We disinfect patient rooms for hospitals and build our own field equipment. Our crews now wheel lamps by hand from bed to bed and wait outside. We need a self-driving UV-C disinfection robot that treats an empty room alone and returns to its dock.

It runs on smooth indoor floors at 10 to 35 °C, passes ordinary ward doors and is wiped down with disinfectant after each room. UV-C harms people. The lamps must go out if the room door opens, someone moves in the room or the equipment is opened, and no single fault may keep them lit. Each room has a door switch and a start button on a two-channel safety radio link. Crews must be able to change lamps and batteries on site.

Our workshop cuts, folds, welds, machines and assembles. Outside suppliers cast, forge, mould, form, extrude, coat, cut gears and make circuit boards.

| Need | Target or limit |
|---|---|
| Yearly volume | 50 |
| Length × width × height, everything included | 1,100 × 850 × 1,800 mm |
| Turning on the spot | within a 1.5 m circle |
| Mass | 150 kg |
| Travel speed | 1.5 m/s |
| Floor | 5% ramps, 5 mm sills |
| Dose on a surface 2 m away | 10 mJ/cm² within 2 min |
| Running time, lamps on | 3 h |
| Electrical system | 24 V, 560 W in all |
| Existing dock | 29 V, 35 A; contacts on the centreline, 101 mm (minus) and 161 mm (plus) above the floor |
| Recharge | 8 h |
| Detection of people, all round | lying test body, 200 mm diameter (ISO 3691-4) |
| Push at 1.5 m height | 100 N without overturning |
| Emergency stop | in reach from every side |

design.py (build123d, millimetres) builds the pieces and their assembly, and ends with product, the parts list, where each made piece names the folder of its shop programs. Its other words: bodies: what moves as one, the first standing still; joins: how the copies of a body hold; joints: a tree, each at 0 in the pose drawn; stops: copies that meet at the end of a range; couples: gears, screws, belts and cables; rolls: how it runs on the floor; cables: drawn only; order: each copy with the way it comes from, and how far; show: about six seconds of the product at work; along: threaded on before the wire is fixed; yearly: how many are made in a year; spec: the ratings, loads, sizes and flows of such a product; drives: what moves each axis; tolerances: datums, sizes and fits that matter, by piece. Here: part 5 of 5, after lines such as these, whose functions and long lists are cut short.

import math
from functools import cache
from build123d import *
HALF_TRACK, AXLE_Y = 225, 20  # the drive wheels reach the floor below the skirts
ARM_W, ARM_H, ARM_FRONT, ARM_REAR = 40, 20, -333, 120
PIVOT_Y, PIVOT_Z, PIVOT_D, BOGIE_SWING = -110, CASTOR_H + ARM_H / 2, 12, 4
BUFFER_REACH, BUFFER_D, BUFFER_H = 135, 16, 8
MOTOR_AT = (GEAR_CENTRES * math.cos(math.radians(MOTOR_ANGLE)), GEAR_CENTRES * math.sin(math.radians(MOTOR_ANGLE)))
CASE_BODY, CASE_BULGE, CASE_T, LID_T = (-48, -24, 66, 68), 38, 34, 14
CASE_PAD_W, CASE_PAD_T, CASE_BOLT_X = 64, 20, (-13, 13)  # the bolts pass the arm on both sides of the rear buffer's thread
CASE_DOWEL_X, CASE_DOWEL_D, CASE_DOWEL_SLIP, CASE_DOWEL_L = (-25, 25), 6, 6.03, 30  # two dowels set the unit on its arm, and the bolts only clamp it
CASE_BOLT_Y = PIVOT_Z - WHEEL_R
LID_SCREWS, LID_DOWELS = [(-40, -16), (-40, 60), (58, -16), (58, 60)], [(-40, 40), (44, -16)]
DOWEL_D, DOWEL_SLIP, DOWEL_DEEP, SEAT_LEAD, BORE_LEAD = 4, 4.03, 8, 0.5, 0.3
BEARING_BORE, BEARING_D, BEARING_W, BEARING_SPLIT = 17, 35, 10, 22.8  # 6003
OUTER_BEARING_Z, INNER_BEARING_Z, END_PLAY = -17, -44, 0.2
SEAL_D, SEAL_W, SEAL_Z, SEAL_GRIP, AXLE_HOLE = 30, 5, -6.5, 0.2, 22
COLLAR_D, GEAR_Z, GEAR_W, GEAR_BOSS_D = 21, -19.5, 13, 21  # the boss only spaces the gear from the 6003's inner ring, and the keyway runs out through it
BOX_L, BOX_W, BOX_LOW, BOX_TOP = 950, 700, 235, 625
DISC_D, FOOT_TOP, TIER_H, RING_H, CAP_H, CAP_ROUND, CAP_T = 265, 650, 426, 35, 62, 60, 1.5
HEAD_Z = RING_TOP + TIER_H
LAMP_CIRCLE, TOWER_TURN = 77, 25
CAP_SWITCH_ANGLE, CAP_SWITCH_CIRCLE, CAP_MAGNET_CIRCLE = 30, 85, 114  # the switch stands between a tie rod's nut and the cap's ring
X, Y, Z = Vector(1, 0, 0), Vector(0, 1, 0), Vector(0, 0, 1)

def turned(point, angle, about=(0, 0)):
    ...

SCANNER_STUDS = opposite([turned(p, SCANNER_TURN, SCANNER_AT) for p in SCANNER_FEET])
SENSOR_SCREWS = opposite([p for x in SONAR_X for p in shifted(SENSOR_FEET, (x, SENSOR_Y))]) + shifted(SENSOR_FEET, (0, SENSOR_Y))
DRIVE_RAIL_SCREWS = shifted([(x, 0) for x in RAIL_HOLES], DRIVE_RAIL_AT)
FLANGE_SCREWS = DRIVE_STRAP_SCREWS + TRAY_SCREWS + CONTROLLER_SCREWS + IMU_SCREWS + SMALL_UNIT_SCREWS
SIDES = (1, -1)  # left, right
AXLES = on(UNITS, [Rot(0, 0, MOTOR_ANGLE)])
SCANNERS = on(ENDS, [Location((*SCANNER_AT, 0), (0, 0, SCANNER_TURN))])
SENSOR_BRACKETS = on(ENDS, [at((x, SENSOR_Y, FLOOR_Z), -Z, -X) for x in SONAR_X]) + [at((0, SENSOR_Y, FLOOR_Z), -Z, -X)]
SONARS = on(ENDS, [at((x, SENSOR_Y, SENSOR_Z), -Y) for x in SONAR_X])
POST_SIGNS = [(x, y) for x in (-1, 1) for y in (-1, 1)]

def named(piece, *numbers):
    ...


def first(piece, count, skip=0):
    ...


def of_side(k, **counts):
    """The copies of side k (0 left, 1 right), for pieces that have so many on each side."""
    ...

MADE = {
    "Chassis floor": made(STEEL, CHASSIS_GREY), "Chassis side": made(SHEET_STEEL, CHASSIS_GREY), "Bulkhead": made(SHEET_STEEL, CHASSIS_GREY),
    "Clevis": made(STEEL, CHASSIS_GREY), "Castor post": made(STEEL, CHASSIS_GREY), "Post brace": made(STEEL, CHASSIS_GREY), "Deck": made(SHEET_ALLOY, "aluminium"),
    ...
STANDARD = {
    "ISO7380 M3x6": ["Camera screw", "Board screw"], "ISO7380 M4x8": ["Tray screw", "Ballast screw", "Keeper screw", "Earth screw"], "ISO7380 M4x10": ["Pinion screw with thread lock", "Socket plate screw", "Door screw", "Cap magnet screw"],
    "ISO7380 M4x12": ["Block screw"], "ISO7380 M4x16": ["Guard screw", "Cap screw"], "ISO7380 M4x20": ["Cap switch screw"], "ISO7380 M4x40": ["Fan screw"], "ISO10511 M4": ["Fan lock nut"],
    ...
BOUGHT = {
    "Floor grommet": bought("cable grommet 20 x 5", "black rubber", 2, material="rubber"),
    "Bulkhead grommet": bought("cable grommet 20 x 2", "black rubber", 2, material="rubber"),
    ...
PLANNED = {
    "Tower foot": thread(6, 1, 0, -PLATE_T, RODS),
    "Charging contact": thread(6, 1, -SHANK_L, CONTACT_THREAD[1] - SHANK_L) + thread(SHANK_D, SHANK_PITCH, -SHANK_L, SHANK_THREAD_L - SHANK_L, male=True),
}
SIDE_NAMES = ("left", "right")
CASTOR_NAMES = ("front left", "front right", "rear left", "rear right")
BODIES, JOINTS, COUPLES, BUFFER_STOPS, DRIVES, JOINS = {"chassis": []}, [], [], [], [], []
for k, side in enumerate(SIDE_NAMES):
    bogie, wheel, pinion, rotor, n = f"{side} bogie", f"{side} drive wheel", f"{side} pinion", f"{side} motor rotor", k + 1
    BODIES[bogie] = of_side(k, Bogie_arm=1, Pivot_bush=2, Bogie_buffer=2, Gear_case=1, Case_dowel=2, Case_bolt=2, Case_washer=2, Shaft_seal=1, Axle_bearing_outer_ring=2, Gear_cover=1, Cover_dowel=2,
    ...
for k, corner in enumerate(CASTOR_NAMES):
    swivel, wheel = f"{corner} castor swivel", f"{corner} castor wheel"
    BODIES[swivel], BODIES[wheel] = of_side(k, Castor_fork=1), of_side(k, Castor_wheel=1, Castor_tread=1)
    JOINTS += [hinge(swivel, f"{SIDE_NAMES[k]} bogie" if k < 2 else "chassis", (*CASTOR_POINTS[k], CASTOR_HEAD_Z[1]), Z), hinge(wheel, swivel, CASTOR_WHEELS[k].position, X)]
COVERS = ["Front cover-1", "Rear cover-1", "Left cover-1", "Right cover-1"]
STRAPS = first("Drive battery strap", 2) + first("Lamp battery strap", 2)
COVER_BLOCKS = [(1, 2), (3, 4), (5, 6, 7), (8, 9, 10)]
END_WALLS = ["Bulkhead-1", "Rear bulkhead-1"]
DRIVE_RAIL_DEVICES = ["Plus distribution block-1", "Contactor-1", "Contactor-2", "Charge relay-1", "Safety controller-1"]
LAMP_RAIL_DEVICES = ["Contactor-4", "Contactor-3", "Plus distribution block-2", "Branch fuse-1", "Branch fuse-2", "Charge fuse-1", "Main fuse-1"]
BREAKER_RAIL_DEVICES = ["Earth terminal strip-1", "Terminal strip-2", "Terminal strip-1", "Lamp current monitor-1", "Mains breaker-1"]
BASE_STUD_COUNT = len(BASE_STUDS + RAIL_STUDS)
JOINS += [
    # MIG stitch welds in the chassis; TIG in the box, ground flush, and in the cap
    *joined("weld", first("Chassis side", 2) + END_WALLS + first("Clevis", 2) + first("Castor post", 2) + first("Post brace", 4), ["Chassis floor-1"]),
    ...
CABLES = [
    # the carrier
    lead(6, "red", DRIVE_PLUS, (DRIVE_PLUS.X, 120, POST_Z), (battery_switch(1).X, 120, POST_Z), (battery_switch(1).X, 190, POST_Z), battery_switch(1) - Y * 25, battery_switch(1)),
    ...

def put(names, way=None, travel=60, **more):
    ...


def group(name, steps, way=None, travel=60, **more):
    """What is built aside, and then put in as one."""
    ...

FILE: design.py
def bogie_steps(k):
    out, n = SIDES[k] * X, k + 1
    own = lambda **counts: of_side(k, **counts)
    key_way = (AXLES[k] * Pos(X)).position - AXLES[k].position
    bearing = lambda j: named("Axle bearing outer ring", 2 * k + j) + named("Axle bearing inner ring", 2 * k + j)
    axle = [put(own(Axle=1)), put(bearing(1), out), put(own(Gear_key=1), key_way, 20), put(own(Gear_wheel=1), -out, 40), put(bearing(2), -out, 30)]
    motor = [put(own(Motor_stator=1, Motor_rotor=1)), put(own(Brake_body=1, Brake_disc=1), -out), put(own(Brake_screw=3), -out),
             put(own(Encoder_body=1, Encoder_disc=1), -out, 30), put(own(Encoder_screw=2), -out, 40)]
    cover = [put(own(Gear_cover=1)), put(own(Gearbox_case=1, Gearbox_output=1, Gearbox_sun=1), -out, 40), put(own(Gearbox_screw=4), out, 40), put(own(Pinion=1), out, 30),
             put(own(Pinion_washer=1), out, 10), put(own(Pinion_screw_with_thread_lock=1), out, 20)]
    unit = [put(own(Gear_case=1)), put(own(Case_dowel=2), out, 30), put(own(Shaft_seal=1), -out, 40), put(own(Cover_dowel=2), -out, 20), *group(f"axle {n}", axle, -out, 80), *group(f"gear cover {n}", cover, -out, 40),
            put(own(Gear_cover_screw=4), -out, 80), *group(f"motor {n}", motor, -out, 40), put(own(Motor_screw=4), -out, 150), put(own(Support_ring=1), out, 30), put(own(Hub_key=1), key_way, 20),
            *group(f"wheel {n}", [put(own(Wheel_hub=1)), put(own(Tyre=1), in_place="poured")], out, 50), put(own(Hub_washer=1), out, 20), put(own(Hub_screw_with_thread_lock=1), out, 30)]
    return [put(own(Bogie_arm=1)), put(f"Pivot bush-{2 * k + 1}", X, 20), put(f"Pivot bush-{2 * k + 2}", -X, 20), put(own(Bogie_buffer=2), Z, 20),
            *group(f"drive unit {n}", unit, -out, 60), put(own(Case_washer=2), out, 10), put(own(Case_bolt=2), out, 80)]


def castor(k):
    return put(of_side(k, Castor_stem=1, Castor_fork=1, Castor_wheel=1, Castor_tread=1), -Z, 170)


def cover_steps(k, out):
    blocks = [step for b in COVER_BLOCKS[k] for step in group(f"block {b}", [put(f"Cover block-{b}"), put(f"Block insert-{b}", Z, 15)], -out, 70)]
    strip = [put(f"LED light strip-{k - 1}", Z, 20)] if k > 1 else []
    return [*group(f"cover {k + 1}", [put(COVERS[k]), *blocks, *strip], out, 90), put(named("Block screw", *COVER_BLOCKS[k]), Z, 180)]


def end_steps(k):
    """The scanner and the antenna of the front (0) or the rear (1)."""
    n, back = k + 1, (SCANNERS[k] * Pos(Y)).position - SCANNERS[k].position
    scanner = [put(f"Safety laser scanner-{n}"), put(f"Scanner bracket-{n}", back, 20), put(of_side(k, Upright_screw=4), back, 50)]
    return [put(f"Scanner guard-{n}", -Z, 200), put(of_side(k, Guard_screw=2), Z, 30), put(of_side(k, Levelling_nut=3), Z, 170),
            *group(f"scanner {n}", scanner, path=[[0, 0, 50], [round(v) for v in back * -180]]),
            put(of_side(k, Bracket_lock_nut=3), Z, 170), put(f"Antenna-{n}", -Z, 30), put(f"Antenna nut-{n}", Z, 170)]


def sensor_steps(k):
    """The four ultrasonic sensors, then the camera."""
    n, ahead = k + 1, (SENSOR_BRACKETS[k] * Pos(-Y)).position - SENSOR_BRACKETS[k].position
    sensor, fixing = (f"Ultrasonic sensor-{n}", f"Sensor nut-{n}") if k < len(SONARS) else ("Depth camera-1", first("Camera screw", 2))
    return [*group(f"sensor {n}", [put(f"Sensor bracket-{n}"), put(sensor, ahead, 40), put(fixing, -ahead, 40)], -Z, 100), put(of_side(k, Floor_screw_with_thread_lock=2), -Z, 100)]


def strap_steps(k):
    return group(f"strap {k + 1}", [put(STRAPS[k]), put(of_side(k, Battery_pad=2), -Z, 150)], Z, 170)


def rail_steps(n, devices, along):
    return [put(f"Mounting rail-{n}"), *[put(device, along, 230) for device in devices]]


def by_sign(piece, axis, travel, skip=0):
    """Four copies in the order of POST_SIGNS, each from outside along x (0) or y (1)."""
    return [put([f"{piece}-{skip + j + 1}" for j, signs in enumerate(POST_SIGNS) if signs[axis] == s], (X, Y)[axis] * s, travel) for s in (-1, 1)]


def frame_screws(axis, skip):
    return by_sign("Frame washer", axis, 20, skip) + by_sign("Frame screw", axis, 60, skip)


WELDED_CHASSIS = [
    put("Chassis floor-1"), put(first("Levelling stud", len(SCANNER_STUDS)), -Z, 40), put(first("Castor post", 2) + first("Clevis", 2), -Z), put(first("Post brace", 4), -Z),
    *[step for k in (0, 1) for step in group(f"side {k + 1}", [put(f"Chassis side-{k + 1}"), put(of_side(k, Wall_nut=3), -Z, 20)], Z)],
    *[step for k in (0, 1) for step in group(f"bulkhead {k + 1}", [put(END_WALLS[k]), put(first("Wall nut", 2, 6 + 2 * k), -Z, 20)], Z, 170)],
    put(first("Floor grommet", 4), Z, 20), put("Bulkhead grommet-1", -Y, 30), put("Bulkhead grommet-2", Y, 30),
    put("Side grommet-1", X, 20), put("Side grommet-2", -X, 20)]
TRAY_STEPS = [put("Electronics tray-1"), put(first("Tray nut", 6) + first("Standoff", 4), -Z, 30), put(["Computer-1", "Wireless router-1", "Power board-1"], Z),
              put(first("Tray screw", 6) + first("Board screw", 4), Z, 70)]
CONTACT_STEPS = [put("Contact block-1"), put(first("Charging contact", 2), Y, 50), *[put(first(piece, 2), -Y, 30) for piece in ("Contact washer", "Contact nut", "Cable lug", "Conical washer", "Terminal screw")]]
DECK_STEPS = [put("Deck-1"), put(first("Deck nut", 4), -Z, 20), put(["Deck socket-1", "Deck power socket-1"], Z, 30), put(first("Deck socket nut", 2), -Z, 30)]
BASE_STEPS = [put("Base plate-1"), put(first("Base stud", BASE_STUD_COUNT) + first("Standoff", 4, 4) + ["Earth stud-1"], -Z, 30)]
FRAME_STEPS = [
    put("Tower bar-1"), put(first("Tower bridge", 2), X), put("Tower bar-2", X), *frame_screws(0, 0),
    put("Cross rail-1", -Y), put("Cross rail-2", Y), *frame_screws(1, 4), *by_sign("Frame post", 0, 40), *frame_screws(0, 8),
    *[step for j, s in enumerate((-1, 1)) for step in group(f"side bar {j + 1}", [put(f"Side bar-{j + 1}"), put(f"Slot nut-{2 * j + 1}", -Y, 40), put(f"Slot nut-{2 * j + 2}", Y, 40)], s * X, 50)],
    *frame_screws(1, 12), put(first("Slot nut", 4, 4), -Z, 190), put(first("Slot nut", 4, 8), Z, 60), *by_sign("Gusset", 0, 40),
    put(first("Gusset screw", 4), -Z, 190), put(named("Gusset screw", 5, 7), Y, 40), put(named("Gusset screw", 6, 8), -Y, 40)]
HEAD_STEPS = [put("Head plate-1"), put([*first("Motion detector", 4), "Buzzer-1", "Warning light-1"], -Z, 40), put([*first("Detector nut", 4), "Earth screw-2"], Z, 20),
              put("Cap switch-1", Z, 20), put(first("Cap switch screw", 2), -Z, 40)]
CAP_INWARD = [round(v) for v in turned((-20, 0), CAP_SWITCH_ANGLE + TOWER_TURN)]  # the magnet goes in past the ring's lug, once the cap is welded and coated
# The tie rods are screwed into the foot, flush below, with high-strength thread lock; it cures before their lock nuts go on
# A lamp is changed from above: with the cap off and one keeper undone, its socket lifts aside on its own slack lead; a lower lamp follows the upper one and the cushion.
TOWER_STEPS = [
    put("Tower foot-1"), put(first("Lamp socket", 8), -Z), put("Socket plate-1", -Z, 30), put("Plate grommet-1", -Z, 30), put([*first("Socket plate screw", 4), "Earth screw-1"], -Z, 40),
    put(first("Socket boot", 8) + first("Tie rod", 4), Z, 30),
    put("Reflector core-1", Z, 930), put("Middle ring-1", Z, 500), put(first("UV-C lamp", 8), Z, 940), put(first("Lamp buffer", 8), Z, 520), put(first("Lamp cushion", 8), Z, 520),
    put("Reflector core-2", Z, 470), *group("head", HEAD_STEPS, Z, 40), put(first("Tie rod nut", 4), Z, 20), put(first("UV-C lamp", 8, 8), Z, 470), put(first("Lamp buffer", 8, 8), Z, 60),
    put(first("Lamp socket", 8, 8), Z, 50), put(first("Keeper washer", 8), Z, 20), put(first("Keeper screw", 8), Z, 30),
    *group("cap", [*group("cap ring", [put("Cap ring-1"), put(first("Cap nut", 3), Z, 10)]), put("Cap-1", Z, 40),
                   put("Cap magnet-1", path=[[*CAP_INWARD, 1], [*CAP_INWARD, -60]]), put(first("Cap magnet screw", 2), -Z, 30)], Z, 40), put(first("Cap screw", 3), -Z, 40)]

# The lugs are welded with a frame as their jig, and the hood is coated before anything is screwed to it
HOOD_STEPS = [
    put("Hood-1"), *by_sign("Hood lug", 1, 230), put("Side ledge-1", -X, 30), put("Side ledge-2", X, 30), *group("front panel", [put("Front panel-1"), put("End ledge-1", Y, 30)], -Y),
    *group("rear panel", [put("Rear panel-1"), put("End ledge-2", -Y, 30), put(first("Door nut", 10), -Y, 20), put("Earth stud-2", Y, 20), put("Earth nut-2", -Y, 30)], Y),
    *group("frame", FRAME_STEPS, -Z, 420), *by_sign("Lug washer", 1, 20), *by_sign("Lug screw", 1, 30),
    put(["Emergency stop button-1", "Reset button-1", "Isolator knob-1", "Brake release button-1"], Y, 40), put("Emergency stop button-2", -X, 40), put("Contact block with nut-2", X, 40),
    put([*named("Contact block with nut", 1, 3), "Isolator switch-1", "Brake release switch-1", "Door switch-1"], -Y, 40), put(first("Door screw", 2, 12), Y, 20),
    put(first("Fan filter", 2), -X, 20), put(first("Fan screw", 8), -X, 50), put(first("Fan", 2), X), put(first("Finger guard", 2), X, 20), put(first("Fan lock nut", 8), X, 30),
    put("Foot gasket-1", Z, 20), *group("tower", TOWER_STEPS, Z, 40), put(first("Frame washer", 6, 16), -Z, 400), put(first("Foot bolt", 6), -Z, 400)]
DOOR_STEPS = [put("Service door-1"), put("Earth stud-3", Y, 20), put(["Door gasket-1", "Door magnet-1", "Earth nut-3"], -Y, 30), put(first("Door screw", 2, 10), Y, 20)]
ORDER = [
    *WELDED_CHASSIS,
    *[step for k, s in enumerate(SIDES) for step in (*group(f"bogie {k + 1}", bogie_steps(k), -Z, 190), put(f"Pivot pin-{k + 1}", s * X, 70), put(of_side(k, Pivot_clip=2), -Z, 40))],
    *end_steps(0), *end_steps(1), *[step for k in range(len(SENSOR_BRACKETS)) for step in sensor_steps(k)],
    *group("contacts", CONTACT_STEPS, Y, 80), put(first("Contact block screw", 2), Z, 170), *[castor(k) for k in range(4)],
    put("Drive battery-1", Z, 170), *strap_steps(0), *strap_steps(1), *group("tray", TRAY_STEPS, Z, 170), put("Antenna-3", -Z, 30), put("Antenna nut-3", Z, 170),
    put(["Motor controller-1", "Inertial sensor-1", *first("Distribution block", 2), "Blocking diode-1", "Safety radio receiver-1"], Z, 170),
    *group("drive rail", rail_steps(1, DRIVE_RAIL_DEVICES, X), Z, 170), put(first("Floor screw with thread lock", len(FLANGE_SCREWS + DRIVE_RAIL_SCREWS), len(SENSOR_SCREWS)), Z, 170),
    put(["Battery switch knob-1", "Drive main fuse-1", "Drive branch fuse-1"], Y, 70), put("Battery switch-1", -Y, 20), put(["Main holder nut-1", "Branch holder nut-1"], -Y, 70),
    *[step for k, out in enumerate((-Y, Y, X, -X)) for step in cover_steps(k, out)],
    put(first("Corner guard", 2), Z, 200), put(first("Guard sleeve", 4), Z, 170), put(first("Corner guard screw", 4), Z, 170),
    *group("deck", DECK_STEPS, Z, 40), put(first("Deck screw", 10), Z, 30),
    *group("base", BASE_STEPS, Z, 40), put(first("Deck washer", 4), Z, 20), put(first("Deck bolt", 4), Z, 40),
    put(["Lamp battery-1", "Inverter-1", "Charger-1", "Lamp control board-1", "Distribution block-3", *first("Harness socket", 2)], Z), *strap_steps(2), *strap_steps(3),
    *[step for k, s in enumerate(SIDES) for step in group(f"ballasts {k + 1}", [put(f"Ballast tray-{k + 1}"), put(of_side(k, Ballast_nut=8), s * X, 40), put(of_side(k, Ballast=4), -s * X, 30),
                                                                               put(of_side(k, Ballast_screw=8), -s * X, 40)], Z, 170)],
    *group("lamp rail", rail_steps(2, LAMP_RAIL_DEVICES, Y), Z, 170), *group("breaker rail", rail_steps(3, BREAKER_RAIL_DEVICES, Y), Z, 170),
    put(first("Flange lock nut", BASE_STUD_COUNT) + first("Board screw", 4, 4) + ["Earth nut-1"], Z, 170),
    *group("hood", HOOD_STEPS, Z, 300), put(first("Post screw with thread lock", 4), -Z, 60),
    put(first("Harness plug", 2), path=[[0, 0, 25], [0, 180, 0]]), put(first("Plug screw", 4), path=[[0, 0, 85], [0, 180, 0]]),
    *group("door", DOOR_STEPS, Y, 60), put(first("Door screw", 10), Y, 40),
]


def housing_tolerances(seat, floor, side, *more):
    """A half of the gear housing, from its joint face and its bearing seat."""
    bore = [-BEARING_D / 2, 0, seat + BEARING_W / 2]
    return {"general": "ISO 2768-mK", "datums": [[CASE_BODY[0] + 4, 0, -CASE_T], bore],
            "features": [{"at": bore, "size": "H7", "ra": 0.8}, {"at": [1 - BEARING_D / 2, 0, floor], "place": STACK_BAND},
                         *[{"at": [x, y, -CASE_T + side * DOWEL_DEEP / 2], "size": "H7", "position": 0.025} for x, y in LID_DOWELS], *more]}


STACK_BAND = 0.03  # on each of the four lengths that set the axle's end play
TOLERANCES = {
    "Gear case": housing_tolerances(OUTER_BEARING_Z, OUTER_BEARING_Z + BEARING_W, 1, {"at": [-SEAL_D / 2, 0, SEAL_Z + SEAL_W / 2], "size": "H8"},
                                    *[{"at": [x, CASE_BOLT_Y, -CASE_PAD_T / 2], "size": "H7", "position": 0.025} for x in CASE_DOWEL_X]),
    "Bogie arm": {"general": "ISO 2768-mK", "datums": [[ARM_W / 2, BUFFER_REACH / 2, 0], [0, BUFFER_REACH / 2, ARM_H / 2]],
                  "features": [{"at": [0, AXLE_Y - PIVOT_Y + x, 0], "size": "H7", "position": 0.025} for x in CASE_DOWEL_X]},
    "Gear cover": housing_tolerances(INNER_BEARING_Z, INNER_BEARING_Z - END_PLAY, -1, {"at": [*MOTOR_AT, -CASE_T - LID_T / 2], "size": "H7", "position": 0.05}),
    "Axle": {"general": "ISO 2768-mK", "datums": [[1 - COLLAR_D / 2, 0, OUTER_BEARING_Z]], "features": [{"at": [1 - COLLAR_D / 2, 0, GEAR_Z], "place": STACK_BAND}]},
    "Gear wheel": {"general": "ISO 2768-mK", "datums": [[1 - GEAR_BOSS_D / 2, 0, GEAR_Z]], "features": [{"at": [1 - GEAR_BOSS_D / 2, 0, -CASE_T], "place": STACK_BAND}]},
}

SWIVELS = [f"{corner} castor swivel" for corner in CASTOR_NAMES]
SHOW = [{"move": {"roll": 500}, "seconds": 1.2}, {"move": {"roll": 1100}, "seconds": 1.5, "steady": True},
        {"move": {"roll": 950, **{name: 180 for name in SWIVELS}}, "seconds": 0.8}, {"move": {"roll": 0}, "seconds": 2.4, "steady": True},
        {"light": True, "seconds": 0.8}]  # the lamps light only at a halt
product = {
    "name": "UV disinfection mobile robot",
    "yearly": 50,
    "pieces": {**{name: {"folder": name.lower().replace(" ", "_"), **piece, **({"threads": PLANNED[name]} if name in PLANNED else {})} for name, piece in MADE.items()},
               **{name: {"bought": size} for size, names in STANDARD.items() for name in names}, **BOUGHT},
    "bodies": BODIES,
    "joins": JOINS,
    "joints": JOINTS,
    "stops": BUFFER_STOPS,
    "couples": COUPLES,
    "drives": DRIVES,
    "rolls": {"along": [0, -1, 0], "wheels": [[f"{side} drive wheel", f"Tyre-{k + 1}"] for k, side in enumerate(SIDE_NAMES)]
              + [[f"{corner} castor wheel", f"Castor tread-{k + 1}"] for k, corner in enumerate(CASTOR_NAMES)]},
    "tolerances": TOLERANCES,
    "cables": CABLES,
    "order": ORDER,
    "show": SHOW,
    "spec": {"size": [BOX_L, BOX_W, HEAD_Z + CAP_H], "grams": 120000,
             "volts": 24, "watts": 560, "run_hours": 3},  # the size leaves out the buttons and the fan guards
}
